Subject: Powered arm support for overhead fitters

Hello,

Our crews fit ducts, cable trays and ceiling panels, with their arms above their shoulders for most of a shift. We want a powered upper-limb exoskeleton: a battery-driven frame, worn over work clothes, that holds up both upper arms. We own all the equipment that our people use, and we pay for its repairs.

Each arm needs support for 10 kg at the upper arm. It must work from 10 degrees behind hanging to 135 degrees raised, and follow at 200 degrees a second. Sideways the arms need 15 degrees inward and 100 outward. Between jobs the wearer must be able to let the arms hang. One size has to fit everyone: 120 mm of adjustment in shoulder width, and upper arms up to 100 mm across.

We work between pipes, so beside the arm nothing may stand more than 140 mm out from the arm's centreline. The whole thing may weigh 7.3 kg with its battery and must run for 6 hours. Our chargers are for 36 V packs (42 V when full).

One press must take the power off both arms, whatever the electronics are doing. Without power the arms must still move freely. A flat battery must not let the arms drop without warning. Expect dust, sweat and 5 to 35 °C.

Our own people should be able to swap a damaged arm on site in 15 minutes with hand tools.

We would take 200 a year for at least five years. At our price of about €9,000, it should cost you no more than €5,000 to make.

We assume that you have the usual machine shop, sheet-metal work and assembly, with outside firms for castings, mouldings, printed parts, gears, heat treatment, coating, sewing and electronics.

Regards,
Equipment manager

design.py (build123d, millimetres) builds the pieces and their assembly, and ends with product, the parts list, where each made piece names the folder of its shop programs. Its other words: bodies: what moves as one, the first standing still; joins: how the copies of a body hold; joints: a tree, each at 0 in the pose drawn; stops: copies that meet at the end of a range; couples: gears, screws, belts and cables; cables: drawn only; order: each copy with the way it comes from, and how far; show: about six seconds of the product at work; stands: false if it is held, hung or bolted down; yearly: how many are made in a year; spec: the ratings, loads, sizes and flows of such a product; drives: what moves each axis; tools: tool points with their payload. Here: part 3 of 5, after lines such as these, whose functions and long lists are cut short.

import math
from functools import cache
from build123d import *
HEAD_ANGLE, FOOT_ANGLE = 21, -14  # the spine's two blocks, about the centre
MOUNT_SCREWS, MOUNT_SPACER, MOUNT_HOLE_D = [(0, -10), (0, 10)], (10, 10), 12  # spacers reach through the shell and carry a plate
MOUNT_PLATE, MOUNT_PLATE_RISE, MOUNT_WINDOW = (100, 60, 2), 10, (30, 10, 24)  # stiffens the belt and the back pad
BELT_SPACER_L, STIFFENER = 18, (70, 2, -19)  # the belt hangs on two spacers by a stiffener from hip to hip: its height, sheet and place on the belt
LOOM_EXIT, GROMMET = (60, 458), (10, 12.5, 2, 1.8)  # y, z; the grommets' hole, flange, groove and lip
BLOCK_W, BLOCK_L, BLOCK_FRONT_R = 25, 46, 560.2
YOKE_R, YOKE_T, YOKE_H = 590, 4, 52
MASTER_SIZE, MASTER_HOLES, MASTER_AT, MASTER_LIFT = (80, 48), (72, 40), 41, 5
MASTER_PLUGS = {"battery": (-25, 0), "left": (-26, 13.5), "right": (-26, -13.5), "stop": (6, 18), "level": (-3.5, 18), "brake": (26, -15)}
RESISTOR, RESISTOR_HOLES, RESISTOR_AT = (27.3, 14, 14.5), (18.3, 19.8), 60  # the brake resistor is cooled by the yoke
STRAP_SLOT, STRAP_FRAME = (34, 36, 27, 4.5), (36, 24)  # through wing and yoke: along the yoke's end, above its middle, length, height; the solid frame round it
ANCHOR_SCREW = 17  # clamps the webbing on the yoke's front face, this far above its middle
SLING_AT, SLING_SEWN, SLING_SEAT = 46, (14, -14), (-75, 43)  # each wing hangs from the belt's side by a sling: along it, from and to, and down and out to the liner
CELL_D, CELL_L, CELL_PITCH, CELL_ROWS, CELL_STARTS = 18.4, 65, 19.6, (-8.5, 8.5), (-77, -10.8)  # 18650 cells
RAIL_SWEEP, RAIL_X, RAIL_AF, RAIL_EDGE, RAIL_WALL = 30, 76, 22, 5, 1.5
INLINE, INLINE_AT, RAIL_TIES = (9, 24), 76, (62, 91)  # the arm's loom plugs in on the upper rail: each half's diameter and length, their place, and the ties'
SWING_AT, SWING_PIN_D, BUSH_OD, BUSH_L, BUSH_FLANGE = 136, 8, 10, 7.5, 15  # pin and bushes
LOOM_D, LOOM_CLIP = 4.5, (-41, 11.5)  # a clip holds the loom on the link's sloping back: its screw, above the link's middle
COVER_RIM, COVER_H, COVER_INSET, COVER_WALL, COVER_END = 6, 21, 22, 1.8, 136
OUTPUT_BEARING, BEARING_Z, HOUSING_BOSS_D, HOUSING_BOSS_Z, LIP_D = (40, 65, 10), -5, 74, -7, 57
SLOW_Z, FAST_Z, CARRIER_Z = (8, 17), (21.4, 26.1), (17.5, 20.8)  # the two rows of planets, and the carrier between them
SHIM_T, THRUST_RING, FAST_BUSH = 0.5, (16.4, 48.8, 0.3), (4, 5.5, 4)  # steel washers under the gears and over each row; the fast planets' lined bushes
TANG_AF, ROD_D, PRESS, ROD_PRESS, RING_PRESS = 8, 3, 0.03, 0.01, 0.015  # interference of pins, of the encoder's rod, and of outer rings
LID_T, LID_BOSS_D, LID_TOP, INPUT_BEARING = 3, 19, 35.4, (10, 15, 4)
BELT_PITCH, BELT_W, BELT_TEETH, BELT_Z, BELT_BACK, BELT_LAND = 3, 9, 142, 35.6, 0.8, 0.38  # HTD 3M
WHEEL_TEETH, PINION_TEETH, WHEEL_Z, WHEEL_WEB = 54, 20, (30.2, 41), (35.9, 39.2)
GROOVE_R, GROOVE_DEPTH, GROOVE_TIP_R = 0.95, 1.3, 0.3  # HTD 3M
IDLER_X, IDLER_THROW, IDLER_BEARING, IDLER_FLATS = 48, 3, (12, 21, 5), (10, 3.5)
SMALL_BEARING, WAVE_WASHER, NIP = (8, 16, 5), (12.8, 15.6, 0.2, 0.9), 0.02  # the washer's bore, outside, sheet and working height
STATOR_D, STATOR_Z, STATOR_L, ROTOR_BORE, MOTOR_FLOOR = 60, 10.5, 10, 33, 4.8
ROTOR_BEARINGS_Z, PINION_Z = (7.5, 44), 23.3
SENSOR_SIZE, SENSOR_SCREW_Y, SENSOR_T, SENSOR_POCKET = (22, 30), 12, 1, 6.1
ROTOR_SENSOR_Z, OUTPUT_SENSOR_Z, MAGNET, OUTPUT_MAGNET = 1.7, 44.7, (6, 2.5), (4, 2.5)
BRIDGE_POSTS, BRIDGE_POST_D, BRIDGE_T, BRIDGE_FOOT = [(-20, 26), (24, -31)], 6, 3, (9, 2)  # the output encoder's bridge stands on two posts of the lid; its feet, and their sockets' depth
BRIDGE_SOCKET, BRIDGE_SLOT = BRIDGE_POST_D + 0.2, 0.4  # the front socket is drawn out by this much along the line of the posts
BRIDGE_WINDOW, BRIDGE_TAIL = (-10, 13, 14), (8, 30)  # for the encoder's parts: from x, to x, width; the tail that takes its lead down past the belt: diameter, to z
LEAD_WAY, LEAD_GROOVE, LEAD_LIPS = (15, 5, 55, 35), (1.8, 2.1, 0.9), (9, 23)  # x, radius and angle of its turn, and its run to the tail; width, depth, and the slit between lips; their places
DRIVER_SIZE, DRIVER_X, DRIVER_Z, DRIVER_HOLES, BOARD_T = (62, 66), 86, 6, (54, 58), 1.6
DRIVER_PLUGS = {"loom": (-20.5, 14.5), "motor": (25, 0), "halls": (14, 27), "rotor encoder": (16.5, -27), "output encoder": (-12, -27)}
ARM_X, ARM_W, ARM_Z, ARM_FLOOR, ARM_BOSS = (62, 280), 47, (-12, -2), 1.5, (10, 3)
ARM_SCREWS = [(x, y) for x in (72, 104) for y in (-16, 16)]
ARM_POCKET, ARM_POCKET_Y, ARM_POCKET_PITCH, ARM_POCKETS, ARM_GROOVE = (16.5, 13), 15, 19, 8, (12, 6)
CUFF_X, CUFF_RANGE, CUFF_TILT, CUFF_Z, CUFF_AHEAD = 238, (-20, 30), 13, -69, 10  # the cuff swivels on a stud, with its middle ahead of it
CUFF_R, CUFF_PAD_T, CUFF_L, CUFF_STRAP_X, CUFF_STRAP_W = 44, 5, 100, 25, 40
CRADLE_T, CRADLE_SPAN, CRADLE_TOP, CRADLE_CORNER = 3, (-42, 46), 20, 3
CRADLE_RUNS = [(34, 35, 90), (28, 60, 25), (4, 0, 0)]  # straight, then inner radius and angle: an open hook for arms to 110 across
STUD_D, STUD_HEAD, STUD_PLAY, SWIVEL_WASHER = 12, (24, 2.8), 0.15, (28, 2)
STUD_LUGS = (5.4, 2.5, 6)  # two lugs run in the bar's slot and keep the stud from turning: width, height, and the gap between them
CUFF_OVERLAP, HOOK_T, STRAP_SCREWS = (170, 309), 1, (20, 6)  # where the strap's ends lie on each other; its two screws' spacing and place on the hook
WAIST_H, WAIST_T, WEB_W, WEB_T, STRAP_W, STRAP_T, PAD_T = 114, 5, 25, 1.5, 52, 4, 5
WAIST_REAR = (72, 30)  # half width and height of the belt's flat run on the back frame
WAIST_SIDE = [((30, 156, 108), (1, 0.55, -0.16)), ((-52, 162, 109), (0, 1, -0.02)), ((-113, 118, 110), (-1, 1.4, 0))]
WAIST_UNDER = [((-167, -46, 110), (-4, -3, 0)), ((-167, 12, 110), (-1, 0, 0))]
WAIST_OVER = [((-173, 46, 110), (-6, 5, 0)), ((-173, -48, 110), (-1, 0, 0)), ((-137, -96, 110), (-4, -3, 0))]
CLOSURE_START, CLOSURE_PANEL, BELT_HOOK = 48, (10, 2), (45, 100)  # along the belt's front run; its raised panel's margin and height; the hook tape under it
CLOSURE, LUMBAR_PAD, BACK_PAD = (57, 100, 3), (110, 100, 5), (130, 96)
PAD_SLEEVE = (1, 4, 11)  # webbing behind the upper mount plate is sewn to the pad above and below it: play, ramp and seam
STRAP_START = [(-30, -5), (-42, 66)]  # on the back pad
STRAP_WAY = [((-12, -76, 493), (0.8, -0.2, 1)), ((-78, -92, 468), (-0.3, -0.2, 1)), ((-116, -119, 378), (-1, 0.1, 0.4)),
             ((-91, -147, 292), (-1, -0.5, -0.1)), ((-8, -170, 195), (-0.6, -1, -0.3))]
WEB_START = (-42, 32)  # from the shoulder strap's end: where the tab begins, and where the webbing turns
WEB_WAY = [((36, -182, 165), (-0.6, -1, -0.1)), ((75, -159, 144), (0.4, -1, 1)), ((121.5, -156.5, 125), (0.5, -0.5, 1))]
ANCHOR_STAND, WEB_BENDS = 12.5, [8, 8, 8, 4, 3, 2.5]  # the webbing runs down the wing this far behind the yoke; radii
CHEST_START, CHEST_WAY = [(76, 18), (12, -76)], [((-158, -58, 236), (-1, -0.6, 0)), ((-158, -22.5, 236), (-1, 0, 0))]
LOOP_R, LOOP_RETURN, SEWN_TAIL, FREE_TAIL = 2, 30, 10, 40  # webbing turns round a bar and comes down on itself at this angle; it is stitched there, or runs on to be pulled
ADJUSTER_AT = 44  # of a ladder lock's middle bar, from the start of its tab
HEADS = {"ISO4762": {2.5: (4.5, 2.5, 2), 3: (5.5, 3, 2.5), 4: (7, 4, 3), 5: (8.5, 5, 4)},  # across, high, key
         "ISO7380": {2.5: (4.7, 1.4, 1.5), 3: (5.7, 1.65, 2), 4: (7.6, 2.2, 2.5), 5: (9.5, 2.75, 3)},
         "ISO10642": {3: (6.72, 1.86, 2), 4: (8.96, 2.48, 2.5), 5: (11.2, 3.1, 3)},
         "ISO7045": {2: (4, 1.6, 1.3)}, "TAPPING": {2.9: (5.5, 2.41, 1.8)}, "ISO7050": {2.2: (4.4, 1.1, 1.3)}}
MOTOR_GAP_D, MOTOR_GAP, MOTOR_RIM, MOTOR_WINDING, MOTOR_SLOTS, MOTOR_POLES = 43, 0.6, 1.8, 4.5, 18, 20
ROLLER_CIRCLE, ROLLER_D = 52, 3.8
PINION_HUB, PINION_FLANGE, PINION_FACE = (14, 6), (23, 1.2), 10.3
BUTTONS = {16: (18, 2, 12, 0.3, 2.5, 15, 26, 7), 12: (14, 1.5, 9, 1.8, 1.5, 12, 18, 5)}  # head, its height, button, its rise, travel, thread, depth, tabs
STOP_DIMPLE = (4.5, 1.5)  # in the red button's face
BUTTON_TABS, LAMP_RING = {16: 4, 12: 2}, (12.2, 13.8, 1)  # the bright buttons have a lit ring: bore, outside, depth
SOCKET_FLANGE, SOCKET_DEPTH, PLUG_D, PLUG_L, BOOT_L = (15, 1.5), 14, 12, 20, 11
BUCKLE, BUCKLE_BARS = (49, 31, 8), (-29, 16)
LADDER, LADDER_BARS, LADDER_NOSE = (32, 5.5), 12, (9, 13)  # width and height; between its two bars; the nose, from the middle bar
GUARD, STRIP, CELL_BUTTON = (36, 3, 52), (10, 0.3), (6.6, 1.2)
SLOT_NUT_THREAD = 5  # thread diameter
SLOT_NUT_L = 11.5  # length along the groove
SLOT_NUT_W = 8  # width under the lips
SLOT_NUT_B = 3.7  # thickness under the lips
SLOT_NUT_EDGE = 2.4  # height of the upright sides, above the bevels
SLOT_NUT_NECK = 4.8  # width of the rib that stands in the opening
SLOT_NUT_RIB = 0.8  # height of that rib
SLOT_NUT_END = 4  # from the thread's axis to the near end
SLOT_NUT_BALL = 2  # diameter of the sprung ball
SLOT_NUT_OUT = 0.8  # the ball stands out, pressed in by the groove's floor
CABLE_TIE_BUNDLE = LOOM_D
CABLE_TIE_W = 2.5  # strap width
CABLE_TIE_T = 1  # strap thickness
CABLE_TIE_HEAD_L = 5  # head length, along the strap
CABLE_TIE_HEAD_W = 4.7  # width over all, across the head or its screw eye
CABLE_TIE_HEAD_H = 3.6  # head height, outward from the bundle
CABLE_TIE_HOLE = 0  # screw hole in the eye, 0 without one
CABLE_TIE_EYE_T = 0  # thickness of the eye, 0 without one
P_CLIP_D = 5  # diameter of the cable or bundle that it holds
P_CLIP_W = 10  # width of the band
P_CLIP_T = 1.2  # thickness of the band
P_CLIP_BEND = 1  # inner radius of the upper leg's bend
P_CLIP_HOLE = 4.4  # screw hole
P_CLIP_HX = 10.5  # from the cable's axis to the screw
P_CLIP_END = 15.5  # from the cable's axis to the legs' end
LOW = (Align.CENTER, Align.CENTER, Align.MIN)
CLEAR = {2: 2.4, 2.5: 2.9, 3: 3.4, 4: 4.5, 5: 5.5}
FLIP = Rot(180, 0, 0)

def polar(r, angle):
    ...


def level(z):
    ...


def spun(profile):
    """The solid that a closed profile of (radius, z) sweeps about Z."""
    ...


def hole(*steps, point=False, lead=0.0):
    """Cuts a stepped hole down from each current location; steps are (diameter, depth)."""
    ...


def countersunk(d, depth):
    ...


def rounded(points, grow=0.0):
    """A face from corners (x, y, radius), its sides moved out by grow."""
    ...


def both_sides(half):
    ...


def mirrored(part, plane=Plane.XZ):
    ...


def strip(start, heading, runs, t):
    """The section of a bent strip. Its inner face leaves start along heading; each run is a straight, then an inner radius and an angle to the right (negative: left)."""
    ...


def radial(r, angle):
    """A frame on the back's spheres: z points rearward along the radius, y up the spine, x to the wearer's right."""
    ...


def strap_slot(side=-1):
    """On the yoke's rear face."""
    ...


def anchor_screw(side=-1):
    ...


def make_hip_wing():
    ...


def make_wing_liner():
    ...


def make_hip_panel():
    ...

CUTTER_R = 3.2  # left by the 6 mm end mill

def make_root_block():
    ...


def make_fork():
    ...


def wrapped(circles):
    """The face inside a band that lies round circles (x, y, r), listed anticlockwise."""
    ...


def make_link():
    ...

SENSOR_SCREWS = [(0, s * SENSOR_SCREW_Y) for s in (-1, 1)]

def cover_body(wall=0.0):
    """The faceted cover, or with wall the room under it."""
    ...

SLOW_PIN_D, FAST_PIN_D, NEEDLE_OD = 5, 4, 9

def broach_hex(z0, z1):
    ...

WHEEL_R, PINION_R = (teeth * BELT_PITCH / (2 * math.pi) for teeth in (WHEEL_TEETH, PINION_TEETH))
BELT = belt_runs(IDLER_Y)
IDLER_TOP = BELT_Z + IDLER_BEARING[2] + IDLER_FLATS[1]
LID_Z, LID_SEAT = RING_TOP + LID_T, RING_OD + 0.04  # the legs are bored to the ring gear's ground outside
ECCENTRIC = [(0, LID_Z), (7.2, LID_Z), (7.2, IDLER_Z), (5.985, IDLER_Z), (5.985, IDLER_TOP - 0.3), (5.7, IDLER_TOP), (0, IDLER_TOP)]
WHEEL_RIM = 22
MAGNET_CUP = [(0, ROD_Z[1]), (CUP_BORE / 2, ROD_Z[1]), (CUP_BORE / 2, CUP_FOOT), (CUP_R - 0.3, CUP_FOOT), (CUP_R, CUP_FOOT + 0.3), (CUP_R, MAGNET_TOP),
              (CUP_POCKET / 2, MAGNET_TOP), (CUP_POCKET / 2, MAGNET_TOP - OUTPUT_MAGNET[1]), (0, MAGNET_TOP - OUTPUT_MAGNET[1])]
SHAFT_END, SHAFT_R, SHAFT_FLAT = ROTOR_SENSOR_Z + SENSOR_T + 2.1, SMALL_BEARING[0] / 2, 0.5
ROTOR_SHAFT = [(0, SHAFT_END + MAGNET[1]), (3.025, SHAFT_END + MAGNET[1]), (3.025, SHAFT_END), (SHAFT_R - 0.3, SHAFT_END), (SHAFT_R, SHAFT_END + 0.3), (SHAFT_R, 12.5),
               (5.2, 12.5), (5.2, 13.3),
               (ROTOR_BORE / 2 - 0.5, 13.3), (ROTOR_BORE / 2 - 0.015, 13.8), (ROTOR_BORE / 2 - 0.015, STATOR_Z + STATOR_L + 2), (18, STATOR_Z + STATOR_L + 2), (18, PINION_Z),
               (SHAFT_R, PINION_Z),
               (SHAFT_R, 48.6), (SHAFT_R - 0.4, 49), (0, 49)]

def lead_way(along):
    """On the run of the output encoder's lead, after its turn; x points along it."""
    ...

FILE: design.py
def make_encoder_bridge():
    """Holds the output encoder over its magnet, and takes the lead over the belt wheel and down outside the belt."""
    (foot_d, socket), (x0, x1, window), (tail_d, low), (wide, deep, slit) = BRIDGE_FOOT, BRIDGE_WINDOW, BRIDGE_TAIL, LEAD_GROOVE
    (turn_x, turn_r, turn, length), top, tail = LEAD_WAY, OUTPUT_SENSOR_Z, lead_way(LEAD_WAY[3])
    (rear, front), (x, y) = BRIDGE_POSTS, (size / 2 for size in SENSOR_SIZE)
    with BuildPart() as bridge:
        with BuildSketch(level(top)):
            add(wrapped([(*rear, foot_d / 2), (-x, -y, 3), (*front, foot_d / 2), (tail.position.X, tail.position.Y, tail_d / 2), (x, y, 3)]))
            with Locations(((x0 + x1) / 2, 0)):
                RectangleRounded(x1 - x0, window, 1, mode=Mode.SUBTRACT)
        extrude(amount=-BRIDGE_T)
        with Locations([(*post, LID_TOP - socket) for post in BRIDGE_POSTS]):
            Cylinder(foot_d / 2, top - LID_TOP + socket, align=LOW)
        with Locations(tail * Pos(0, 0, low)):
            Cylinder(tail_d / 2, top - low, align=LOW)
        with BuildSketch(level(top)):
            add(strip((x1 - 1, -wide / 2), 0, [(turn_x - x1 + 1, turn_r - wide / 2, turn), (length, 0, 0)], wide))
        extrude(amount=-deep, mode=Mode.SUBTRACT)
        with Locations([lead_way(along) * Pos(0, s * (slit / 2 + 1.5), top) for along in LEAD_LIPS for s in (-1, 1)]):  # the lead is pressed in between these lips
            Box(4, 3, 1.2, align=LOW)
        with BuildSketch(Plane(tail * Plane.XZ.location)):  # room for its bend
            Polygon((-4, top - deep), (0, top - deep - 4), (0, top - deep), align=None)
        extrude(amount=wide / 2, both=True, mode=Mode.SUBTRACT)
        with Locations(tail * Pos(0, 0, top)):
            hole((wide, top - low))
            Box(tail_d, slit, top - low, align=(Align.MIN, Align.CENTER, Align.MAX), mode=Mode.SUBTRACT)
        with Locations([(*post, top) for post in BRIDGE_POSTS]):
            hole((5.2, top - LID_TOP - BRIDGE_T), (CLEAR[2.5], top - low))
        with Locations([Pos(*post, LID_TOP - socket) * FLIP for post in BRIDGE_POSTS]):
            hole((BRIDGE_SOCKET, socket), lead=0.4)
        with BuildSketch(level(LID_TOP - socket)):
            with Locations(front):
                SlotCenterToCenter(BRIDGE_SLOT, BRIDGE_SOCKET, rotation=math.degrees(math.atan2(front[1] - rear[1], front[0] - rear[0])))
        extrude(amount=socket, mode=Mode.SUBTRACT)
        with Locations([(*screw, top) for screw in SENSOR_SCREWS]):
            hole((3, BRIDGE_T))
        add(cover_body(COVER_WALL + 0.5), mode=Mode.INTERSECT)
    return bridge.part


def pulley_section(teeth):
    """The outline of HTD 3M pulley bar: round grooves between rounded tips."""
    tip = teeth * BELT_PITCH / math.tau - BELT_LAND
    groove, corner, apart = tip - GROOVE_DEPTH + GROOVE_R, tip - GROOVE_TIP_R, GROOVE_R + GROOVE_TIP_R
    half, edges = math.degrees(math.acos((groove ** 2 + corner ** 2 - apart ** 2) / (2 * groove * corner))), []
    for k in range(teeth):
        at = lambda r, angle, k=k: Vector(polar(r, angle + 360 * k / teeth))
        lips = []
        for s in (-1, 1):
            centre, top = at(corner, s * half), at(tip, s * half)
            side = centre + (at(groove, 0) - centre) * (GROOVE_TIP_R / apart)
            edges.append(Edge.make_three_point_arc(top, centre + (top + side - centre * 2).normalized() * GROOVE_TIP_R, side))
            lips.append(side)
        edges += [Edge.make_three_point_arc(lips[0], at(tip - GROOVE_DEPTH, 0), lips[1]),
                  Edge.make_three_point_arc(at(tip, half), at(tip, 180 / teeth), at(tip, 360 / teeth - half))]
    return Face(Wire(edges))


def make_belt_wheel():  # turned from pulley bar
    with BuildPart() as wheel:
        extrude(pulley_section(WHEEL_TEETH).moved(Pos(0, 0, WHEEL_Z[0])), amount=WHEEL_Z[1] - WHEEL_Z[0], dir=(0, 0, 1))
        for place, depth in ((Pos(0, 0, WHEEL_Z[1]), WHEEL_Z[1] - WHEEL_WEB[1]), (Pos(0, 0, WHEEL_Z[0]) * FLIP, WHEEL_WEB[0] - WHEEL_Z[0])):
            with Locations(place):
                hole((2 * WHEEL_RIM, depth))
        broach_hex(*WHEEL_WEB)
    return wheel.part


def make_idler_eccentric():
    with BuildPart() as sleeve:
        add(spun(ECCENTRIC))
        with Locations([(0, s * (IDLER_FLATS[0] / 2 + 1), IDLER_TOP) for s in (-1, 1)]):  # a spanner turns it about its screw to tension the belt
            Box(12, 2, IDLER_FLATS[1], align=(Align.CENTER, Align.CENTER, Align.MAX), mode=Mode.SUBTRACT)
        with Locations((IDLER_THROW, 0, IDLER_TOP)):
            hole((3.2, IDLER_TOP - LID_Z))
    return sleeve.part


ROTOR_SPACER = (SMALL_BEARING[0] + 0.1, 10.4, 2)


def make_rotor_spacer():
    return make_ring(*ROTOR_SPACER)


def make_magnet_cup():
    with BuildPart() as cup:
        add(spun(MAGNET_CUP))
    return cup.part


def make_rotor_shaft():
    with BuildPart() as shaft:
        add(spun(ROTOR_SHAFT))
        with Locations((SHAFT_R - SHAFT_FLAT, 0, PINION_Z + 3.5)):  # the flat for the pinion's set screw
            Box(2, 8, 6, align=(Align.MIN, Align.CENTER, Align.CENTER), mode=Mode.SUBTRACT)
    return shaft.part


# ======================================================================= boards
def bare_board(size, holes, d, t, pegs=()):
    with BuildPart() as board:
        with BuildSketch():
            RectangleRounded(*size, 3)
            with Locations(holes):
                Circle(d / 2, mode=Mode.SUBTRACT)
            for (x, y), (dx, dy) in pegs:  # each side-entry power socket snaps into a hole
                with Locations((x + dx, y + dy)):
                    Circle(1.5, mode=Mode.SUBTRACT)
        extrude(amount=t)
    return board.part


def corners(size):
    return [(s * size[0] / 2, t * size[1] / 2) for s in (-1, 1) for t in (-1, 1)]


def make_master_board():
    return bare_board(MASTER_SIZE, corners(MASTER_HOLES), 3.2, BOARD_T, [(MASTER_PLUGS[name], (0, y)) for name, y in (("left", 5.8), ("right", -5.8), ("brake", -4.3))])


def make_driver_board():
    return bare_board(DRIVER_SIZE, corners(DRIVER_HOLES), 2.7, BOARD_T, [(DRIVER_PLUGS["loom"], (-5.8, 0))])


def make_encoder_board():
    return bare_board(SENSOR_SIZE, SENSOR_SCREWS, 2.2, SENSOR_T)


# ======================================================================= arm bar and cuff
CUFF_OUT = CUFF_R + CUFF_PAD_T
CRADLE_IN = ARM_Z[0] - CUFF_Z - SWIVEL_WASHER[1] - CRADLE_T  # from the cuff's axis to the cradle's flat back
CUFF_SECTION = Plane.YZ  # in the left cuff's frame x runs along the arm, +y down and z outward
STUD_L = SWIVEL_WASHER[1] + CRADLE_T + STUD_PLAY
STUD_R = STUD_D / 2 - 0.03

STUD = [(0, STUD_LUGS[1]), (STUD_R - 0.4, STUD_LUGS[1]), (STUD_R, STUD_LUGS[1] - 0.4), (STUD_R, -STUD_L), (STUD_HEAD[0] / 2, -STUD_L),
        (STUD_HEAD[0] / 2, 0.5 - STUD_L - STUD_HEAD[1]), (STUD_HEAD[0] / 2 - 0.5, -STUD_L - STUD_HEAD[1]), (0, -STUD_L - STUD_HEAD[1])]
LUG_REACH = math.sqrt(STUD_R ** 2 - STUD_LUGS[0] ** 2 / 4) - math.sqrt(CLEAR[5] ** 2 - STUD_LUGS[0] ** 2) / 2  # from the stud's axis to the centre of a slot's end that its lug meets


def make_arm_bar():
    (x0, x1), (low, top) = ARM_X, ARM_Z
    first = x1 - 2.5 - ARM_POCKET[0] / 2 - (ARM_POCKETS - 1) * ARM_POCKET_PITCH
    with BuildPart() as bar:
        with BuildSketch(level(low)):
            with Locations((x0, 0)):
                RectangleRounded(x1 - x0, ARM_W, 3, align=(Align.MIN, Align.CENTER))
        extrude(amount=top - low)
        with BuildSketch(level(low + ARM_FLOOR)):
            with Locations([(first + k * ARM_POCKET_PITCH, s * ARM_POCKET_Y) for k in range(ARM_POCKETS) for s in (-1, 1)]):
                RectangleRounded(*ARM_POCKET, CUTTER_R)
            with Locations((sum(x for x, _ in ARM_SCREWS) / 4, 0)):  # under the pod
                RectangleRounded(46, 18, CUTTER_R)
                RectangleRounded(18, ARM_W - 5, CUTTER_R)
        extrude(amount=top - low, mode=Mode.SUBTRACT)
        with BuildSketch(level(top - ARM_GROOVE[1])):
            with Locations((first - ARM_POCKET[0] / 2, 0)):
                RectangleRounded(x1 - 2.5 - first + ARM_POCKET[0] / 2, ARM_GROOVE[0], CUTTER_R, align=(Align.MIN, Align.CENTER))
        extrude(amount=ARM_GROOVE[1], mode=Mode.SUBTRACT)
        with BuildSketch(level(low)):
            with Locations((CUFF_X + sum(CUFF_RANGE) / 2, 0)):
                SlotCenterToCenter(CUFF_RANGE[1] - CUFF_RANGE[0] + 2 * LUG_REACH, CLEAR[5])
        extrude(amount=top - low, mode=Mode.SUBTRACT)
        with Locations([(x, y, top) for x, y in ARM_SCREWS]):
            hole((ARM_BOSS[0] + 0.1, ARM_BOSS[1] + top), lead=0.4)
        with Locations([Pos(x, y, low) * FLIP for x, y in ARM_SCREWS]):
            countersunk(4, top - low)
    return bar.part


def sleeve(r, t, x0, x1, start, angle):
    """Part of a tube along X, from start degrees past +Z toward +Y."""
    section = Face(Wire.make_polygon([(x0, 0, r), (x1, 0, r), (x1, 0, r + t), (x0, 0, r + t)])).rotate(Axis.X, -start)
    return Solid.revolve(section, angle, Axis((0, 0, 0), (-1, 0, 0)))


def cradle_point(k, along, lift=0.0):
    """A point of the cradle's section, along its k-th straight and lift outside its inner face, and the heading there."""
    at, heading = Vector(-CRADLE_TOP, CRADLE_IN), 0
    for length, radius, angle in CRADLE_RUNS[:k]:
        at += Vector(polar(length, heading)) + Vector(polar(2 * radius * math.sin(math.radians(angle / 2)), heading - angle / 2))
        heading -= angle
    return at + Vector(polar(along, heading)) + Vector(polar(lift, heading + 90)), heading


def strap_screws(lift=0.0):
    """On the cradle's underside, z pointing out of it."""
    spacing, along = STRAP_SCREWS
    at = cradle_point(1, along, CRADLE_T + lift)[0]
    return [Pos(CUFF_STRAP_X + s * spacing / 2, at.X, at.Y) * Rot(-90, 0, 0) for s in (-1, 1)]


@cache
def make_cuff_cradle():
    with BuildPart() as cradle:
        with BuildSketch(CUFF_SECTION.offset(CRADLE_SPAN[0])):
            add(strip((-CRADLE_TOP, CRADLE_IN), 0, CRADLE_RUNS, CRADLE_T))
        extrude(amount=CRADLE_SPAN[1] - CRADLE_SPAN[0])
        fillet([e for e in cradle.edges() if abs(e.length - CRADLE_T) < 0.01], CRADLE_CORNER)
        with Locations((-CUFF_AHEAD, 0, CRADLE_IN + CRADLE_T)):
            hole((STUD_D, CRADLE_T))
        with Locations(strap_screws()):
            hole((3, CRADLE_T))
    return cradle.part


def make_cuff_stud():  # its end is clamped on the arm bar; the cradle turns on its shank
    with BuildPart() as stud:
        add(spun(STUD))
        wide, high, gap = STUD_LUGS
        with BuildSketch():
            Circle(STUD_D)
            Rectangle(STUD_D + 2, wide, mode=Mode.SUBTRACT)
            Rectangle(gap, STUD_D)
        extrude(amount=high, mode=Mode.SUBTRACT)
        hole((5, STUD_L + STUD_HEAD[1]))
    return stud.part


def make_swivel_washer():
    return make_ring(STUD_D + 0.2, *SWIVEL_WASHER)


CUFF_PAD_ARC = (-70, 350)


def make_cuff_pad():  # padded spacer fabric without its binding
    with BuildPart() as pad:
        add(sleeve(CUFF_R, CUFF_PAD_T, -CUFF_L / 2, CUFF_L / 2, 0, CUFF_PAD_ARC[1]))
    return pad.part


def cuff_strap_runs():
    """From its inner end on the pad, round the outside of the cradle, and back over that end: the start, the heading there, and the runs."""
    edge, (first, last) = 2, CUFF_OVERLAP
    top, (tip, tip_heading) = cradle_point(0, 0, CRADLE_T - edge)[0], cradle_point(2, CRADLE_RUNS[2][0], CRADLE_T - edge)
    over = CUFF_OUT + WEB_T + HOOK_T
    touch = [90 - math.degrees(math.atan2(at.Y, at.X) + s * math.acos((r - edge) / at.length)) for at, r, s in ((top, CUFF_OUT, 1), (tip, over, -1))]  # past +Z toward +Y
    leave, land = (angle % 360 for angle in touch)
    runs = [(0, CUFF_OUT, leave - first), (math.sqrt(top.length ** 2 - (CUFF_OUT - edge) ** 2), edge, 360 - leave)]
    runs += [(length, radius + CRADLE_T, angle) for length, radius, angle in CRADLE_RUNS[:2]] + [(CRADLE_RUNS[2][0], edge, land + tip_heading)]
    return polar(CUFF_OUT, 90 - first), -first, runs + [(math.sqrt(tip.length ** 2 - (over - edge) ** 2), over, last - land)]


def make_cuff_strap():  # loop-faced webbing; its outer end carries the hook tape
    with BuildPart() as strap:
        with BuildSketch(CUFF_SECTION.offset(-CUFF_STRAP_W / 2)):
            add(strip(*cuff_strap_runs(), WEB_T))
        extrude(amount=CUFF_STRAP_W)
        with Locations([Pos(-CUFF_STRAP_X, 0) * place for place in strap_screws(WEB_T)]):
            hole((CLEAR[3], WEB_T))
    return strap.part


CUFF_HOOK_ARC = (CUFF_OVERLAP[0] + 10, CUFF_OVERLAP[1] - CUFF_OVERLAP[0] - 10)


def make_cuff_hook_tape():
    with BuildPart() as tape:
        add(sleeve(CUFF_OUT + WEB_T, HOOK_T, 1 - CUFF_STRAP_W / 2, CUFF_STRAP_W / 2 - 1, 0, CUFF_HOOK_ARC[1]))
    return tape.part


# ======================================================================= belt and harness
class Band:
    """A strip of even width that lies along points: flat runs that face the given ways, and a rolled bend between each two.

    An end that has a tail turns up round a bar and lies back on the strip for that length."""

    def __init__(self, points, ways, width, t, ends=(0, 0), fill=0.48, radii=None, tails=(0, 0)):
        self.points, self.width, self.t, self.ends, self.tails = [Vector(p) for p in points], width, t, ends, tails
        self.runs = []
        for a, b, way in zip(self.points, self.points[1:], ways):
            along = (b - a).normalized()
            self.runs.append(Plane(a, x_dir=along, z_dir=Vector(way) - along * along.dot(Vector(way))))
        lengths = [(b - a).length for a, b in zip(self.points, self.points[1:])]
        self.bends = []
        for k, (a, b) in enumerate(zip(self.runs, self.runs[1:])):
            axis = a.z_dir.cross(b.z_dir).normalized()
            angle = a.z_dir.get_angle(b.z_dir)
            across = axis * math.copysign(1, axis.dot(a.y_dir))
            onward = across.cross(a.z_dir)
            room = min((length * fill - width / 2 * abs(run.x_dir.dot(across) / run.y_dir.dot(across))) * run.y_dir.dot(across) for run,
                       length in ((a, lengths[k]), (b, lengths[k + 1])))
            radius = radii[k] if radii else min(math.floor(room / math.tan(math.radians(angle / 2))), 150)
            self.bends.append(dict(at=b.origin, axis=axis, angle=angle, across=across, onward=onward, radius=radius,
                                   up=math.copysign(1, onward.rotate(Axis((0, 0, 0), axis), angle).dot(a.z_dir))))

    def ruling(self, k, share):
        """The two edge points and the normal, share of the way round bend k."""
        bend, a, b = self.bends[k], self.runs[k], self.runs[k + 1]
        reach = bend["radius"] * math.tan(math.radians(bend["angle"] / 2))
        square = [run.y_dir.dot(bend["across"]) for run in (a, b)]
        shift = [s * reach * run.x_dir.dot(bend["across"]) / q for s, run, q in zip((-1, 1), (a, b), square)]
        half = self.width / 2 * ((1 - share) / square[0] + share / square[1])
        normal = a.z_dir.rotate(Axis((0, 0, 0), bend["axis"]), share * bend["angle"])
        middle = bend["at"] - bend["onward"] * reach + (a.z_dir - normal) * bend["up"] * bend["radius"] + bend["across"] * ((1 - share) * shift[0] + share * shift[1])
        return middle - bend["across"] * half, middle + bend["across"] * half, normal

    def flat(self, k):
        """The flat part of run k, in the run's own plane."""
        run, last = self.runs[k], len(self.runs) - 1
        length = (self.points[k + 1] - self.points[k]).length
        start = [(*tuple(run.to_local_coords(p))[:2], 0) for p in self.ruling(k - 1, 1)[:2]] if k else [(0, s * self.width / 2, self.ends[0]) for s in (-1, 1)]
        end = [(*tuple(run.to_local_coords(p))[:2], 0) for p in self.ruling(k, 0)[:2]] if k < last else [(length, s * self.width / 2, self.ends[1]) for s in (-1, 1)]
        return rounded([start[0], end[0], end[1], start[1]])

    def loops(self):
        """For each end that has a tail: its place, the way out of the strip, the run that it ends, and the runs of its loop."""
        middle, back = LOOP_R + self.t / 2, math.radians(LOOP_RETURN)
        slope = (2 * middle * math.cos(back) - self.t - 0.1) / math.sin(back)
        return [(self.points[k], self.runs[k].x_dir * way, self.runs[k], [(0, LOOP_R, 180 + LOOP_RETURN), (slope, LOOP_R, -LOOP_RETURN), (tail, 0, 0)])
                for k, way, tail in zip((0, -1), (-1, 1), self.tails) if tail]

    def solids(self):
        out = [Solid.extrude(run.offset(-self.t / 2) * self.flat(k), run.z_dir * self.t) for k, run in enumerate(self.runs)]
        for k in range(len(self.bends)):
            rulings = [self.ruling(k, step / 6) for step in range(7)]
            out.append(Solid.make_loft([Wire.make_polygon([p - n * self.t / 2, q - n * self.t / 2, q + n * self.t / 2, p + n * self.t / 2]) for p, q, n in rulings]))
        for at, way, run, runs in self.loops():
            side = Plane(at, x_dir=way, z_dir=run.z_dir.cross(way))
            out.append(Solid.extrude(side.offset(-self.width / 2) * strip((0, -self.t / 2), 0, runs, self.t), side.z_dir * self.width))
        return out

    def on(self, k, along, lift):
        """A point over run k."""
        return self.runs[k].from_local_coords((along, 0, lift))


def band_piece(band, holes=()):
    with BuildPart() as piece:
        add(band.solids())
        if holes:
            with Locations([place for place, _ in holes]):
                hole((holes[0][1], band.t + 1))
    return piece.part


def flipped(point):
    return Vector(point[0], -point[1], point[2])


WAIST_SEAT, PAD_SEAT = radial(BLOCK_FRONT_R - BELT_SPACER_L + WAIST_T, FOOT_ANGLE), radial(BLOCK_FRONT_R - MOUNT_SPACER[1] - MOUNT_PLATE[2], HEAD_ANGLE)
WAIST_HOLES, STIFFENER_HOLES = ([(WAIST_SEAT * Pos(x, y, z), MOUNT_SPACER[0] + 0.3) for x, y in MOUNT_SCREWS] for z in (0.2, STIFFENER[1] + 0.2))


@cache
def waist():
    """From under the closure round the wearer's left side, the back and her right side to the closure."""
    rear = [(WAIST_SEAT * Pos(s * WAIST_REAR[0], WAIST_REAR[1], -WAIST_T / 2)).position for s in (-1, 1)]
    left = WAIST_UNDER[::-1] + [(flipped(p), flipped(w)) for p, w in WAIST_SIDE[::-1]]
    points = [p for p, _ in left] + rear + [p for p, _ in WAIST_SIDE + WAIST_OVER]
    return Band(points, [w for _, w in left] + [Plane(WAIST_SEAT).z_dir] + [w for _, w in WAIST_SIDE + WAIST_OVER], WAIST_H, WAIST_T, ends=(12, 22))


def stiffener():
    """It is sewn on the outside of the belt, from one side round the back to the other."""
    belt, (high, t, drop) = waist(), STIFFENER
    lift, runs, bends = (WAIST_T + t) / 2, belt.runs[3:8], belt.bends[3:7]
    turns = [bend["at"] + (a.z_dir + b.z_dir) * lift / (1 + a.z_dir.dot(b.z_dir)) + bend["across"] * drop / bend["across"].dot(a.y_dir) for bend, a, b in zip(bends, runs, runs[1:])]
    end = runs[0].from_local_coords((SLING_AT - WEB_W, drop, lift))
    return Band([end, *turns, flipped(tuple(end))], [run.z_dir for run in runs], high, t, ends=(10, 10), radii=[bend["radius"] + lift for bend in bends])


def on_belt_end(start, length, high, t, lift, ends):
    """A layer that follows the belt's outer end, lift from its middle."""
    belt = waist()
    bend = belt.bends[-1]
    corner = belt.on(-1, -lift * math.tan(math.radians(bend["angle"] / 2)), lift)
    return Band([belt.on(-2, start, lift), corner, belt.on(-1, length, lift)], [run.z_dir for run in belt.runs[-2:]], high, t, ends=ends, radii=[bend["radius"] + lift])


def closure():
    """The stiff tab on the belt's outer end."""
    return on_belt_end(CLOSURE_START, *CLOSURE, (WAIST_T + CLOSURE[2]) / 2, (12, 19))


def closure_panel():
    (length, high, t), (margin, rise) = CLOSURE, CLOSURE_PANEL
    return on_belt_end(CLOSURE_START + margin, length - margin, high - 2 * margin, rise, WAIST_T / 2 + t + rise / 2, (5, 12))


def sling():
    """In its own frame."""
    (top, low), (seat, out), face = SLING_SEWN, SLING_SEAT, WAIST_T / 2 + STIFFENER[1] + WEB_T / 2
    points = [(-top, 0, face), (-low, 0, face), (-seat - 12, 0, out - WEB_T / 2), (-seat + 14, 0, out - WEB_T / 2)]
    return Band(points, [(0, 0, 1)] * 3, WEB_W, WEB_T, radii=[5, 5])


SLING_HOLES = [(Pos(-SLING_SEAT[0], 0, SLING_SEAT[1] + 0.2), CLEAR[5])]


def pad_sleeve():
    """In the upper mount plate's frame."""
    (wide, high, t), (play, ramp, seam) = MOUNT_PLATE, PAD_SLEEVE
    half = [(high / 2 + play, t), (high / 2 + play + ramp, 0), (high / 2 + play + ramp + seam, 0)]
    return Band([(0, MOUNT_PLATE_RISE - y, z + WEB_T / 2) for y, z in both_sides(half[::-1])], [(0, 0, 1)] * 5, wide, WEB_T, radii=[3] * 4)


SLEEVE_HOLES = [(Pos(x, y, MOUNT_PLATE[2] + WEB_T + 0.2), MOUNT_SPACER[0] + 0.3) for x, y in MOUNT_SCREWS]


@cache
def shoulder_strap():
    start = [(PAD_SEAT * Pos(x, y, -PAD_T - STRAP_T / 2)).position for x, y in STRAP_START]
    return Band(start + [p for p, _ in STRAP_WAY], [Plane(PAD_SEAT).z_dir] + [w for _, w in STRAP_WAY], STRAP_W, STRAP_T, ends=(8, 20), fill=0.46)


def side_frame():
    """On the shoulder strap's lower end, in the middle of the webbing that leaves it; x runs toward the hip."""
    strap = shoulder_strap()
    run, length = strap.runs[-1], (strap.points[-1] - strap.points[-2]).length
    return Plane(strap.on(-1, length + WEB_START[0], (STRAP_T + WEB_T) / 2), x_dir=run.x_dir, z_dir=run.z_dir)


@cache
def side_webbing():
    """From its ladder lock over the wing, through the slots of wing and yoke, and down the yoke's front face."""
    frame, slot, front = side_frame(), Plane(strap_slot()), -YOKE_T - WEB_T / 2
    start = [frame.from_local_coords((x, 0, 0)) for x in (ADJUSTER_AT, WEB_START[1] - WEB_START[0])]
    inside = [slot.from_local_coords(p) for p in ((0, 0, ANCHOR_STAND), (0, 0, front), (0, STRAP_SLOT[1] - ANCHOR_SCREW + 14, front))]
    return Band(start + [p for p, _ in WEB_WAY] + inside, [frame.z_dir] + [w for _, w in WEB_WAY] + [slot.z_dir, slot.y_dir, slot.z_dir], WEB_W, WEB_T,
                radii=WEB_BENDS, tails=(FREE_TAIL, 0))


ANCHOR_HOLES = [(anchor_screw() * Pos(0, 0, 0.2 - YOKE_T), CLEAR[4])]


def chest_frame():
    """On the shoulder strap, in the middle of the webbing that leaves it; x runs toward the buckle."""
    run, lift = shoulder_strap().runs[-1], (STRAP_T + WEB_T) / 2
    start, turn = (run.from_local_coords((x, y, lift)) for x, y in CHEST_START)
    return Plane(start, x_dir=turn - start, z_dir=run.z_dir), turn


def strap_tab():
    """In its own frame. It is sewn on the shoulder strap and holds a ladder lock."""
    return Band([(0, 0, 0), (ADJUSTER_AT - LADDER_BARS, 0, 0)], [(0, 0, 1)], WEB_W, WEB_T, tails=(0, SEWN_TAIL))


@cache
def chest_strap():
    frame, turn = chest_frame()
    return Band([frame.from_local_coords((ADJUSTER_AT, 0, 0)), turn] + [p for p, _ in CHEST_WAY], [frame.z_dir] + [w for _, w in CHEST_WAY], WEB_W, WEB_T,
                fill=0.3, tails=(FREE_TAIL, SEWN_TAIL))


def make_waist_belt():  # padded spacer fabric with a loop face, without its binding
    return band_piece(waist(), WAIST_HOLES)


def make_shoulder_strap():  # padded spacer fabric without its binding
    return band_piece(shoulder_strap())


def make_side_webbing():
    return band_piece(side_webbing(), ANCHOR_HOLES)


def make_belt_stiffener():
    return band_piece(stiffener(), STIFFENER_HOLES)


def make_hip_sling():
    return band_piece(sling(), SLING_HOLES)


def make_pad_sleeve():
    return band_piece(pad_sleeve(), SLEEVE_HOLES)


def make_strap_tab():
    return band_piece(strap_tab())


def make_chest_strap():
    return band_piece(chest_strap())


def pad(size, t, radius, holes=(), d=0.0):
    with BuildPart() as piece:
        with BuildSketch():
            RectangleRounded(*size, radius)
            if holes:
                with Locations(holes):
                    Circle(d / 2, mode=Mode.SUBTRACT)
        extrude(amount=t)
    return piece.part


def make_closure_patch():
    return band_piece(closure())


def make_closure_panel():
    return band_piece(closure_panel())


def make_belt_hook_tape():  # it grips the loop face of the belt's other end
    return band_piece(on_belt_end(CLOSURE_START, *BELT_HOOK, HOOK_T, -(WAIST_T + HOOK_T) / 2, (0, 0)))


def make_lumbar_pad():
    return pad(LUMBAR_PAD[:2], LUMBAR_PAD[2], 16, [(x, y - WAIST_REAR[1]) for x, y in MOUNT_SCREWS], MOUNT_HOLE_D)


def make_back_pad():
    return pad(BACK_PAD, PAD_T, 18, [(x, y - MOUNT_PLATE_RISE) for x, y in MOUNT_SCREWS], MOUNT_HOLE_D)


# ======================================================================= right-hand pieces
def make_hip_wing_right():
    return mirrored(make_hip_wing())


def make_wing_liner_right():
    return mirrored(make_wing_liner())


def make_hip_panel_right():
    return mirrored(make_hip_panel())


def make_root_block_right():
    return mirrored(make_root_block())


def make_fork_right():
    return mirrored(make_fork())


def make_link_right():
    return mirrored(make_link())


def make_cuff_cradle_right():
    return mirrored(make_cuff_cradle())


def make_shoulder_strap_right():
    return mirrored(make_shoulder_strap())


def make_side_webbing_right():
    return mirrored(make_side_webbing())


def make_chest_strap_right():
    return mirrored(make_chest_strap())


# ======================================================================= bought parts
def make_screw(kind, d, length):
    across, high, key = HEADS[kind][d]
    r, sunk = across / 2, kind in ("ISO10642", "ISO7050")
    if sunk:
        head = [(d / 2, -high), (r, 0), (0, 0)]
    elif kind == "ISO4762":
        head = [(d / 2, 0), (r, 0), (r, 0.9 * high), (r - 0.1 * high, high), (0, high)]
    else:
        head = [(d / 2, 0), (r, 0), (r, 0.3 * high), (0.82 * r, 0.7 * high), (0.5 * r, high), (0, high)]
    with BuildPart() as screw:
        add(spun([(0, -length), (0.38 * d, -length), (d / 2, 0.12 * d - length)] + head))
        with BuildSketch(level(0 if sunk else high)):
            RegularPolygon(key / 2, 6, major_radius=False)
        extrude(amount=-0.55 * high, mode=Mode.SUBTRACT)
    return screw.part


def make_ring(bore, outside, length, z=0.0):
    """A washer, spacer, insert or bearing ring."""
    with BuildPart() as ring:
        add(spun([(bore / 2, z), (outside / 2, z), (outside / 2, z + length), (bore / 2, z + length)]))
    return ring.part


def make_dowel(d, length, edge=0.0):
    with BuildPart() as dowel:
        Cylinder(d / 2, length, align=LOW)
        chamfer(dowel.edges().filter_by(GeomType.CIRCLE), edge or min(d, length) / 10)
    return dowel.part


def make_nut(d, flats, high):
    with BuildPart() as nut:
        with BuildSketch():
            RegularPolygon(flats / 2, 6, major_radius=False)
            Circle(d / 2, mode=Mode.SUBTRACT)
        extrude(amount=high)
    return nut.part


def make_slot_nut_nut():
    low = SLOT_NUT_W / 2 - (SLOT_NUT_B - SLOT_NUT_EDGE)  # half the width of the underside, between 45 degree bevels
    with BuildPart() as nut:
        with BuildSketch(Plane.YZ.offset(-SLOT_NUT_END)):
            with BuildLine():
                Polyline((-SLOT_NUT_W / 2, 0), (-SLOT_NUT_W / 2, -SLOT_NUT_EDGE), (-low, -SLOT_NUT_B), (low, -SLOT_NUT_B), (SLOT_NUT_W / 2, -SLOT_NUT_EDGE),
                         (SLOT_NUT_W / 2, 0),
                         (SLOT_NUT_NECK / 2, 0), (SLOT_NUT_NECK / 2, SLOT_NUT_RIB), (-SLOT_NUT_NECK / 2, SLOT_NUT_RIB), (-SLOT_NUT_NECK / 2, 0), close=True)
            make_face()
        extrude(amount=SLOT_NUT_L)
        with Locations((SLOT_NUT_L - SLOT_NUT_END - SLOT_NUT_BALL / 2 - 0.6, 0, SLOT_NUT_BALL / 2 - SLOT_NUT_B - SLOT_NUT_OUT)):
            Sphere(SLOT_NUT_BALL / 2)  # the sprung ball, which presses on the groove's floor
        Cylinder(SLOT_NUT_THREAD / 2, 4 * SLOT_NUT_B, mode=Mode.SUBTRACT)
    return nut.part


def make_wave_washer():
    bore, outside, t, high = WAVE_WASHER
    wave = lambda r: Edge.make_spline([(*polar(r, a), (high - t) / 2 * (1 + math.cos(math.radians(3 * a)))) for a in range(0, 360, 10)], periodic=True)
    with BuildPart() as washer:
        extrude(Face.make_surface_from_curves(wave(bore / 2), wave(outside / 2)), amount=t, dir=(0, 0, 1))
    return washer.part


def make_cable_tie_tie():
    r = CABLE_TIE_BUNDLE / 2
    with BuildPart() as tie:
        with Locations((-r - CABLE_TIE_T / 2, 0, -r - CABLE_TIE_HEAD_H / 2)):
            Box(CABLE_TIE_HEAD_L, CABLE_TIE_HEAD_W, CABLE_TIE_HEAD_H)
            fillet(tie.edges().filter_by(Axis.Z), CABLE_TIE_HEAD_L / 5)
            fillet(tie.faces().sort_by(Axis.Z)[0].edges(), CABLE_TIE_T / 3)
            Box(CABLE_TIE_T * 2, CABLE_TIE_W + 0.6, CABLE_TIE_HEAD_H, mode=Mode.SUBTRACT)  # the slot for the tail
            Box(CABLE_TIE_T, CABLE_TIE_W, CABLE_TIE_HEAD_H)  # the tail, cut flush
        with BuildSketch(Plane.XZ):  # the strap leaves the head sideways and comes back down into it
            Circle(r + CABLE_TIE_T)
            with Locations((-(r + CABLE_TIE_T) / 2, -(r + CABLE_TIE_T) / 2)):
                Rectangle(r + CABLE_TIE_T, r + CABLE_TIE_T)
            Circle(r, mode=Mode.SUBTRACT)
            with Locations((-r / 2, -r / 2)):
                Rectangle(r, r, mode=Mode.SUBTRACT)
        extrude(amount=CABLE_TIE_W / 2, both=True)
        if CABLE_TIE_HOLE:  # the screw eye below the head, its back flush with the head's side, so that the tail runs along the wall
            with BuildSketch(Plane((-r - CABLE_TIE_T / 2 - CABLE_TIE_HEAD_L / 2, 0, -r - CABLE_TIE_HEAD_H - CABLE_TIE_HOLE), (0, 1, 0), (1, 0, 0))):
                Circle(CABLE_TIE_HOLE)
                with Locations((0, CABLE_TIE_HOLE / 2 + 0.5)):
                    Rectangle(1.4 * CABLE_TIE_HOLE, CABLE_TIE_HOLE + 1)
                Circle(CABLE_TIE_HOLE / 2, mode=Mode.SUBTRACT)
            extrude(amount=CABLE_TIE_EYE_T)
    return tie.part


def make_race(size, outer):
    bore, outside, wide = size
    parting = bore + (outside - bore) * 0.325
    r, low, high = parting / 2, 0.35 * wide, 0.65 * wide  # the row of balls is drawn as one ridge on the inner ring
    with BuildPart() as ring:
        if outer:
            add(spun([(outside / 2, wide), (outside / 2, 0), (r + 0.2, 0), (r + 0.2, low), (r + 0.7, low), (r + 0.7, high), (r + 0.2, high), (r + 0.2, wide)]))
        else:
            add(spun([(bore / 2, wide), (bore / 2, 0), (r, 0), (r, low), (r + 0.5, low), (r + 0.5, high), (r, high), (r, wide)]))
    return ring.part


def make_roller_ring(outer):
    (bore, outside, wide), p, h = OUTPUT_BEARING, ROLLER_CIRCLE / 2, ROLLER_D * 0.707
    c, edge = wide / 2, wide / 20
    with BuildPart() as ring:
        if outer:
            add(spun([(p + 0.25, 0), (outside / 2 - edge, 0), (outside / 2, edge), (outside / 2, wide - edge), (outside / 2 - edge, wide), (p + 0.25, wide),
                      (p + 0.25, c + h), (p + 0.25 + h, c), (p + 0.25, c - h)]))
        else:  # the row of crossed rollers is drawn as one ridge on this ring
            add(spun([(bore / 2, edge), (bore / 2 + edge, 0), (p - 0.25, 0), (p - 0.25, c - h), (p, c - h), (p + h, c), (p, c + h), (p - 0.25, c + h), (p - 0.25, wide),
                      (bore / 2 + edge, wide), (bore / 2, wide - edge)]))
    return ring.part


def make_needle_cup():
    r, wide = NEEDLE_OD / 2, SLOW_Z[1] - SLOW_Z[0]
    with BuildPart() as cup:
        add(spun([(2.8, 0), (r - 0.3, 0), (r, 0.3), (r, wide - 0.3), (r - 0.3, wide), (2.8, wide), (2.8, wide - 0.5), (r - 0.5, wide - 0.5), (r - 0.5, 0.5), (2.8, 0.5)]))
    return cup.part


def make_needles():
    with BuildPart() as needles:
        add(make_ring(5.9, 7.25, 7.8, 0.6))  # the cage
        with Locations((0, 0, 4.5)), PolarLocations(3.25, 10):
            Cylinder(0.74, 6.8)
    return needles.part


def make_bush():
    r, bore = (BUSH_OD + PRESS) / 2, SWING_PIN_D / 2
    with BuildPart() as bush:
        add(spun([(bore, 1 - BUSH_L), (r - 0.2, 1 - BUSH_L), (r, 1.6 - BUSH_L), (r, 0), (BUSH_FLANGE / 2, 0), (BUSH_FLANGE / 2, 1), (bore + 0.5, 1), (bore, 0.5)]))
    return bush.part


def make_grommet():
    (d, flange, t, lip), bore = GROMMET, LOOM_D / 2 + 0.25
    with BuildPart() as grommet:
        add(spun([(bore, -lip), (flange / 2 - 0.6, -lip), (flange / 2, 0.6 - lip), (flange / 2, 0), (d / 2, 0), (d / 2, t), (flange / 2, t), (flange / 2, t + lip - 0.6),
                  (flange / 2 - 0.6, t + lip), (bore, t + lip)]))
    return grommet.part


def make_planet_bush():  # its outside as it is sold, its bore as it is when pressed in
    inner, outer, length = FAST_BUSH[0] / 2 + 0.015, (FAST_BUSH[1] + PRESS) / 2, FAST_BUSH[2]
    with BuildPart() as bush:
        add(spun([(inner, 0), (outer - 0.2, 0), (outer, 0.5), (outer, length - 0.5), (outer - 0.2, length), (inner, length)]))
    return bush.part


def make_p_clip_band():
    r, b = P_CLIP_D / 2 + P_CLIP_T / 2, P_CLIP_BEND + P_CLIP_T / 2  # to the middle of the band: the loop, the upper leg's bend
    zl, zu = r + P_CLIP_T / 2, 1.5 * P_CLIP_T + 0.2
    fall = math.asin((zl - zu - b) / (r + b))
    xb = (r + b) * math.cos(fall)
    deg = math.degrees(fall)
    with BuildPart() as band:
        with BuildLine(Plane.XZ) as path:
            Line((P_CLIP_END, P_CLIP_T / 2), (0, P_CLIP_T / 2))
            CenterArc((0, zl), r, -90, -270 - deg)
            CenterArc((xb, zu + b), b, 180 - deg, 90 + deg)
            Line((xb, zu), (P_CLIP_END, zu))
        with BuildSketch(Plane(origin=(P_CLIP_END, 0, P_CLIP_T / 2), x_dir=(0, 1, 0), z_dir=(-1, 0, 0))):
            Rectangle(P_CLIP_W, P_CLIP_T)
        sweep(path=path.line)
        with Locations((P_CLIP_HX, 0)):
            Cylinder(P_CLIP_HOLE / 2, 10, mode=Mode.SUBTRACT)
        fillet(band.edges().filter_by(Axis.Z).group_by(Axis.X)[-1], 0.4 * P_CLIP_W)  # the legs' rounded ends
    return band.part


INLINE_PLACE = polar((RAIL_AF - RAIL_EDGE) / math.sqrt(2) + INLINE[0] / 2, 135)  # from the upper rail's axis: it lies on the front top facet


def make_inline_half(way):
    """The plug (1) or the socket (-1) of the loom's connector; they meet at z = 0."""
    r, length, nose = INLINE[0] / 2, INLINE[1], 3 if way > 0 else 3.02
    with BuildPart() as half:
        add(spun([(0, -8), (nose, -8), (nose, 0), (r - 0.3, 0), (r, 0.3 * way), (r, (length - 6) * way), (3, length * way), (0, length * way)]))
    return half.part


def make_rail_tie():
    """A cable tie round the upper rail and the connector on it."""
    r, edge, corner = RAIL_AF / 2 - 0.46, RAIL_AF / 2 - RAIL_EDGE - 0.19, 0.5
    circles = [(x, y, corner) for x, y in ((-r, -edge), (-edge, -r), (edge, -r), (r, -edge), (r, edge), (edge, r))] + [(*INLINE_PLACE, INLINE[0] / 2)]
    with BuildPart() as tie:
        with BuildSketch():
            add(wrapped([(x, y, size + CABLE_TIE_T) for x, y, size in circles]))
            add(wrapped(circles), mode=Mode.SUBTRACT)
        extrude(amount=CABLE_TIE_W / 2, both=True)
        with Locations((edge - CABLE_TIE_HEAD_L / 2, RAIL_AF / 2 + 0.7, 0)):
            Box(CABLE_TIE_HEAD_L, CABLE_TIE_HEAD_H, CABLE_TIE_HEAD_W, align=(Align.CENTER, Align.MIN, Align.CENTER))
    return tie.part


def make_resistor():
    (length, wide, high), (x, y) = RESISTOR, (size / 2 for size in RESISTOR_HOLES)
    with BuildPart() as resistor:
        Box(length, wide, high, align=LOW)
        chamfer(resistor.edges().filter_by(Axis.X).group_by(Axis.Z)[-1], 3)
        with BuildSketch():  # its two feet
            with Locations((x, -y), (-x, y)):
                RectangleRounded(length - 2 * x, 8, 1)
                Circle(1.6, mode=Mode.SUBTRACT)
        extrude(amount=2)
        with Locations(Pos(0, 0, high / 2) * Rot(0, 90, 0)):  # its two terminals
            Cylinder(1, length + 16)
    return resistor.part


def make_motor_stack():
    with BuildPart() as stack:
        add(make_ring(MOTOR_GAP_D, STATOR_D, STATOR_L))
        with Locations((0, 0, STATOR_L / 2)), PolarLocations(MOTOR_GAP_D / 2, MOTOR_SLOTS):
            Box(2.4, 1.2, STATOR_L, mode=Mode.SUBTRACT)  # slot mouths between the teeth
    return stack.part


WINDING_R = (MOTOR_GAP_D / 2 + 1.3, STATOR_D / 2 - MOTOR_RIM)
LEAD_R, LEAD_Z, LEAD_ANGLES = sum(WINDING_R) / 2, STATOR_L + MOTOR_WINDING, (160, 180, 200)


def make_motor_windings():
    (inner, outer), tall = WINDING_R, MOTOR_WINDING
    with BuildPart() as windings:
        for z, way in ((0, -1), (STATOR_L, 1)):
            add(spun([(inner, z), (outer, z), (outer, z + way * 0.7 * tall), (outer - 0.3 * tall, z + way * tall), (inner + 0.3 * tall, z + way * tall),
                      (inner, z + way * 0.7 * tall)]))
            with Locations((0, 0, z + way * tall)), PolarLocations(LEAD_R, MOTOR_SLOTS, 180 / MOTOR_SLOTS):
                Box(outer - inner + 2, 0.9, tall * 1.5, mode=Mode.SUBTRACT)  # between the coils
    return windings.part


def make_motor_rotor():
    outer = MOTOR_GAP_D / 2 - MOTOR_GAP
    with BuildPart() as rotor:
        add(make_ring(ROTOR_BORE, 2 * outer, STATOR_L + 4, -2))
        with Locations((0, 0, STATOR_L / 2)), PolarLocations(outer, MOTOR_POLES):
            Box(4.8, 0.5, STATOR_L + 4, mode=Mode.SUBTRACT)  # between the magnets
    return rotor.part


def make_motor_leads():
    with BuildPart() as leads:
        with Locations((0, 0, LEAD_Z)):
            add(make_ring(MOTOR_GAP_D + 0.8, 2 * LEAD_R + 4, 1.2))  # the Hall sensors' board
            with Locations([polar(LEAD_R, angle) for angle in LEAD_ANGLES]):
                Cylinder(0.8, 3, align=LOW)
            with Locations(Rot(0, 0, 130)), Locations([(LEAD_R, k * 1.4) for k in range(-2, 3)]):
                Box(1.2, 1.2, 2.5, align=LOW)
        with Locations((0, 0, STATOR_L + 0.2)), PolarLocations(MOTOR_GAP_D / 2 + 0.65, 3, 118, 720 / MOTOR_POLES):
            Box(1, 2.8, MOTOR_WINDING + 0.4, align=LOW)
    return leads.part

def make_pinion():
    (hub_d, hub), (flange_d, flange), bore = PINION_HUB, PINION_FLANGE, SMALL_BEARING[0] / 2
    core, top = PINION_R - 2, hub + flange + PINION_FACE
    with BuildPart() as pinion:
        add(spun([(bore, 0), (hub_d / 2, 0), (hub_d / 2, hub), (flange_d / 2, hub), (flange_d / 2, hub + flange), (core, hub + flange), (core, top), (flange_d / 2, top),
                  (flange_d / 2, top + flange), (bore, top + flange)]))
        extrude(pulley_section(PINION_TEETH).moved(Pos(0, 0, hub + flange)), amount=PINION_FACE, dir=(0, 0, 1))
        Cylinder(bore, top + flange, align=LOW, mode=Mode.SUBTRACT)
        with Locations(Pos(hub_d / 2, 0, hub / 2) * Rot(0, 90, 0)):
            hole((3, hub_d / 2))
    return pinion.part


def make_set_screw(d, length):
    with BuildPart() as screw:
        add(spun([(0, -length), (0.38 * d, -length), (d / 2, 0.12 * d - length), (d / 2, 0), (0, 0)]))
        with BuildSketch():
            RegularPolygon(d / 4, 6, major_radius=False)
        extrude(amount=-0.4 * length, mode=Mode.SUBTRACT)
    return screw.part


def make_drive_belt():  # drawn to its tooth roots
    with BuildPart() as belt:
        for lift, mode in ((BELT_BACK, Mode.ADD), (-BELT_LAND, Mode.SUBTRACT)):
            edges = []
            for (x, y, r, a0, a1), (x2, y2, r2, *_) in zip(BELT, BELT[1:] + BELT[:1]):
                arc = [(x + (r + lift) * math.cos(a), y + (r + lift) * math.sin(a)) for a in (a0, (a0 + a1) / 2, a1)]
                edges += [Edge.make_three_point_arc(*arc), Edge.make_line(arc[2], (x2 + (r2 + lift) * math.cos(a1), y2 + (r2 + lift) * math.sin(a1)))]
            extrude(Face(Wire(edges)), amount=BELT_W, dir=(0, 0, 1), mode=mode)
    return belt.part


def make_cell():
    r, button, shoulder = CELL_D / 2, CELL_BUTTON[0] / 2, CELL_L - CELL_BUTTON[1]
    with BuildPart() as cell:
        add(spun([(0, 0), (r - 0.4, 0), (r, 0.5), (r, shoulder - 0.5), (r - 0.4, shoulder), (button, shoulder), (button, CELL_L), (0, CELL_L)]))
    return cell.part


def make_cell_guard():
    with BuildPart() as guard:
        Box(*GUARD)
    return guard.part


def make_button_body(d):
    head, high, button, _, travel, thread, depth, tab = BUTTONS[d]
    well = high - 2.6 - travel
    with BuildPart() as body:
        add(spun([(0, -depth), (d / 2 - 1, -depth), (d / 2 - 1, -thread), (d / 2, -thread), (d / 2, 0), (head / 2, 0), (head / 2, high - 0.8), (head / 2 - 0.8, high),
                  (button / 2 + 0.1, high), (button / 2 + 0.1, well), (0, well)]))
        with Locations((0, 0, -depth - tab / 2)), PolarLocations(d / 4, BUTTON_TABS[d]):
            Box(0.5, 2.4, tab)
        if d == 16:
            with Locations((0, 0, high)):
                hole(LAMP_RING[1:])
    return body.part


def make_button(d):
    _, high, across, rise = BUTTONS[d][:4]
    with BuildPart() as button:
        with Locations((0, 0, high - 2.5)):
            Cylinder(across / 2, 2.5 + rise, align=LOW)
        fillet(button.edges().sort_by(Axis.Z)[-1], 0.25)
        if d == 12:
            with Locations((0, 0, high + rise)):
                hole(STOP_DIMPLE, lead=0.5)
    return button.part


def make_socket():
    flange_d, flange = SOCKET_FLANGE
    with BuildPart() as socket:
        add(spun([(0, -SOCKET_DEPTH), (6, -SOCKET_DEPTH), (6, 0), (flange_d / 2, 0), (flange_d / 2, flange - 0.5), (flange_d / 2 - 0.5, flange), (4.5, flange), (4.5, -4.5),
                  (4.9, -4.5), (4.9, -6.5), (4.5, -6.5), (4.5, -8), (0, -8)]))
        with Locations((0, 0, -SOCKET_DEPTH - 1.5)), PolarLocations(2.6, 4, 45):
            Cylinder(0.8, 3)
    return socket.part


def make_plug():
    r, start = PLUG_D / 2, SOCKET_FLANGE[1]
    with BuildPart() as plug:
        add(spun([(0, -8), (4.48, -8), (4.48, -6.4), (4.85, -4.9), (4.85, -4.55), (4.48, -4.55), (4.48, start), (r - 0.6, start), (r, start + 0.6), (r, start + 14),
                  (r - 0.7, start + 14.7), (r - 0.7, start + PLUG_L), (0, start + PLUG_L)]))
        for k in range(4):  # the grip of its latch sleeve
            add(make_ring(PLUG_D - 0.8, PLUG_D + 1, 0.8, start + 3 + 2.5 * k), mode=Mode.SUBTRACT)
    return plug.part


BOOT_END = SOCKET_FLANGE[1] + PLUG_L + BOOT_L


def make_plug_boot():
    with BuildPart() as boot:
        add(spun([(2.5, BOOT_END - BOOT_L), (5.3, BOOT_END - BOOT_L), (5.3, BOOT_END - BOOT_L + 4), (3.5, BOOT_END), (2.5, BOOT_END)]))
    return boot.part


def webbing_bar(x, z):
    with Locations(Pos(x, 0, z) * Rot(90, 0, 0)):
        Cylinder(LOOP_R - 0.02, WEB_W + 2)


def make_buckle_socket():
    (length, wide, high), deep = BUCKLE, 22.4
    with BuildPart() as socket:
        with BuildSketch():
            RectangleRounded(wide + 1, wide, 1.5, align=(Align.MAX, Align.CENTER))
            with Locations([(-13.4, side * 0.62 * wide) for side in (-1, 1)]):  # bays where fingers reach the prongs
                Ellipse(6.9, 8.4, mode=Mode.SUBTRACT)
            with Locations((BUCKLE_BARS[0], 0)):
                Rectangle(9, WEB_W + 1, mode=Mode.SUBTRACT)
        extrude(amount=high / 2, both=True)
        webbing_bar(BUCKLE_BARS[0], LOOP_R - high / 2)
        with Locations((-deep / 2, 0)):
            Box(deep, 0.84 * wide, high - 2.8, mode=Mode.SUBTRACT)
        with Locations((-13, 0)):
            Box(14, wide + 1, high - 2.8, mode=Mode.SUBTRACT)
    return socket.part
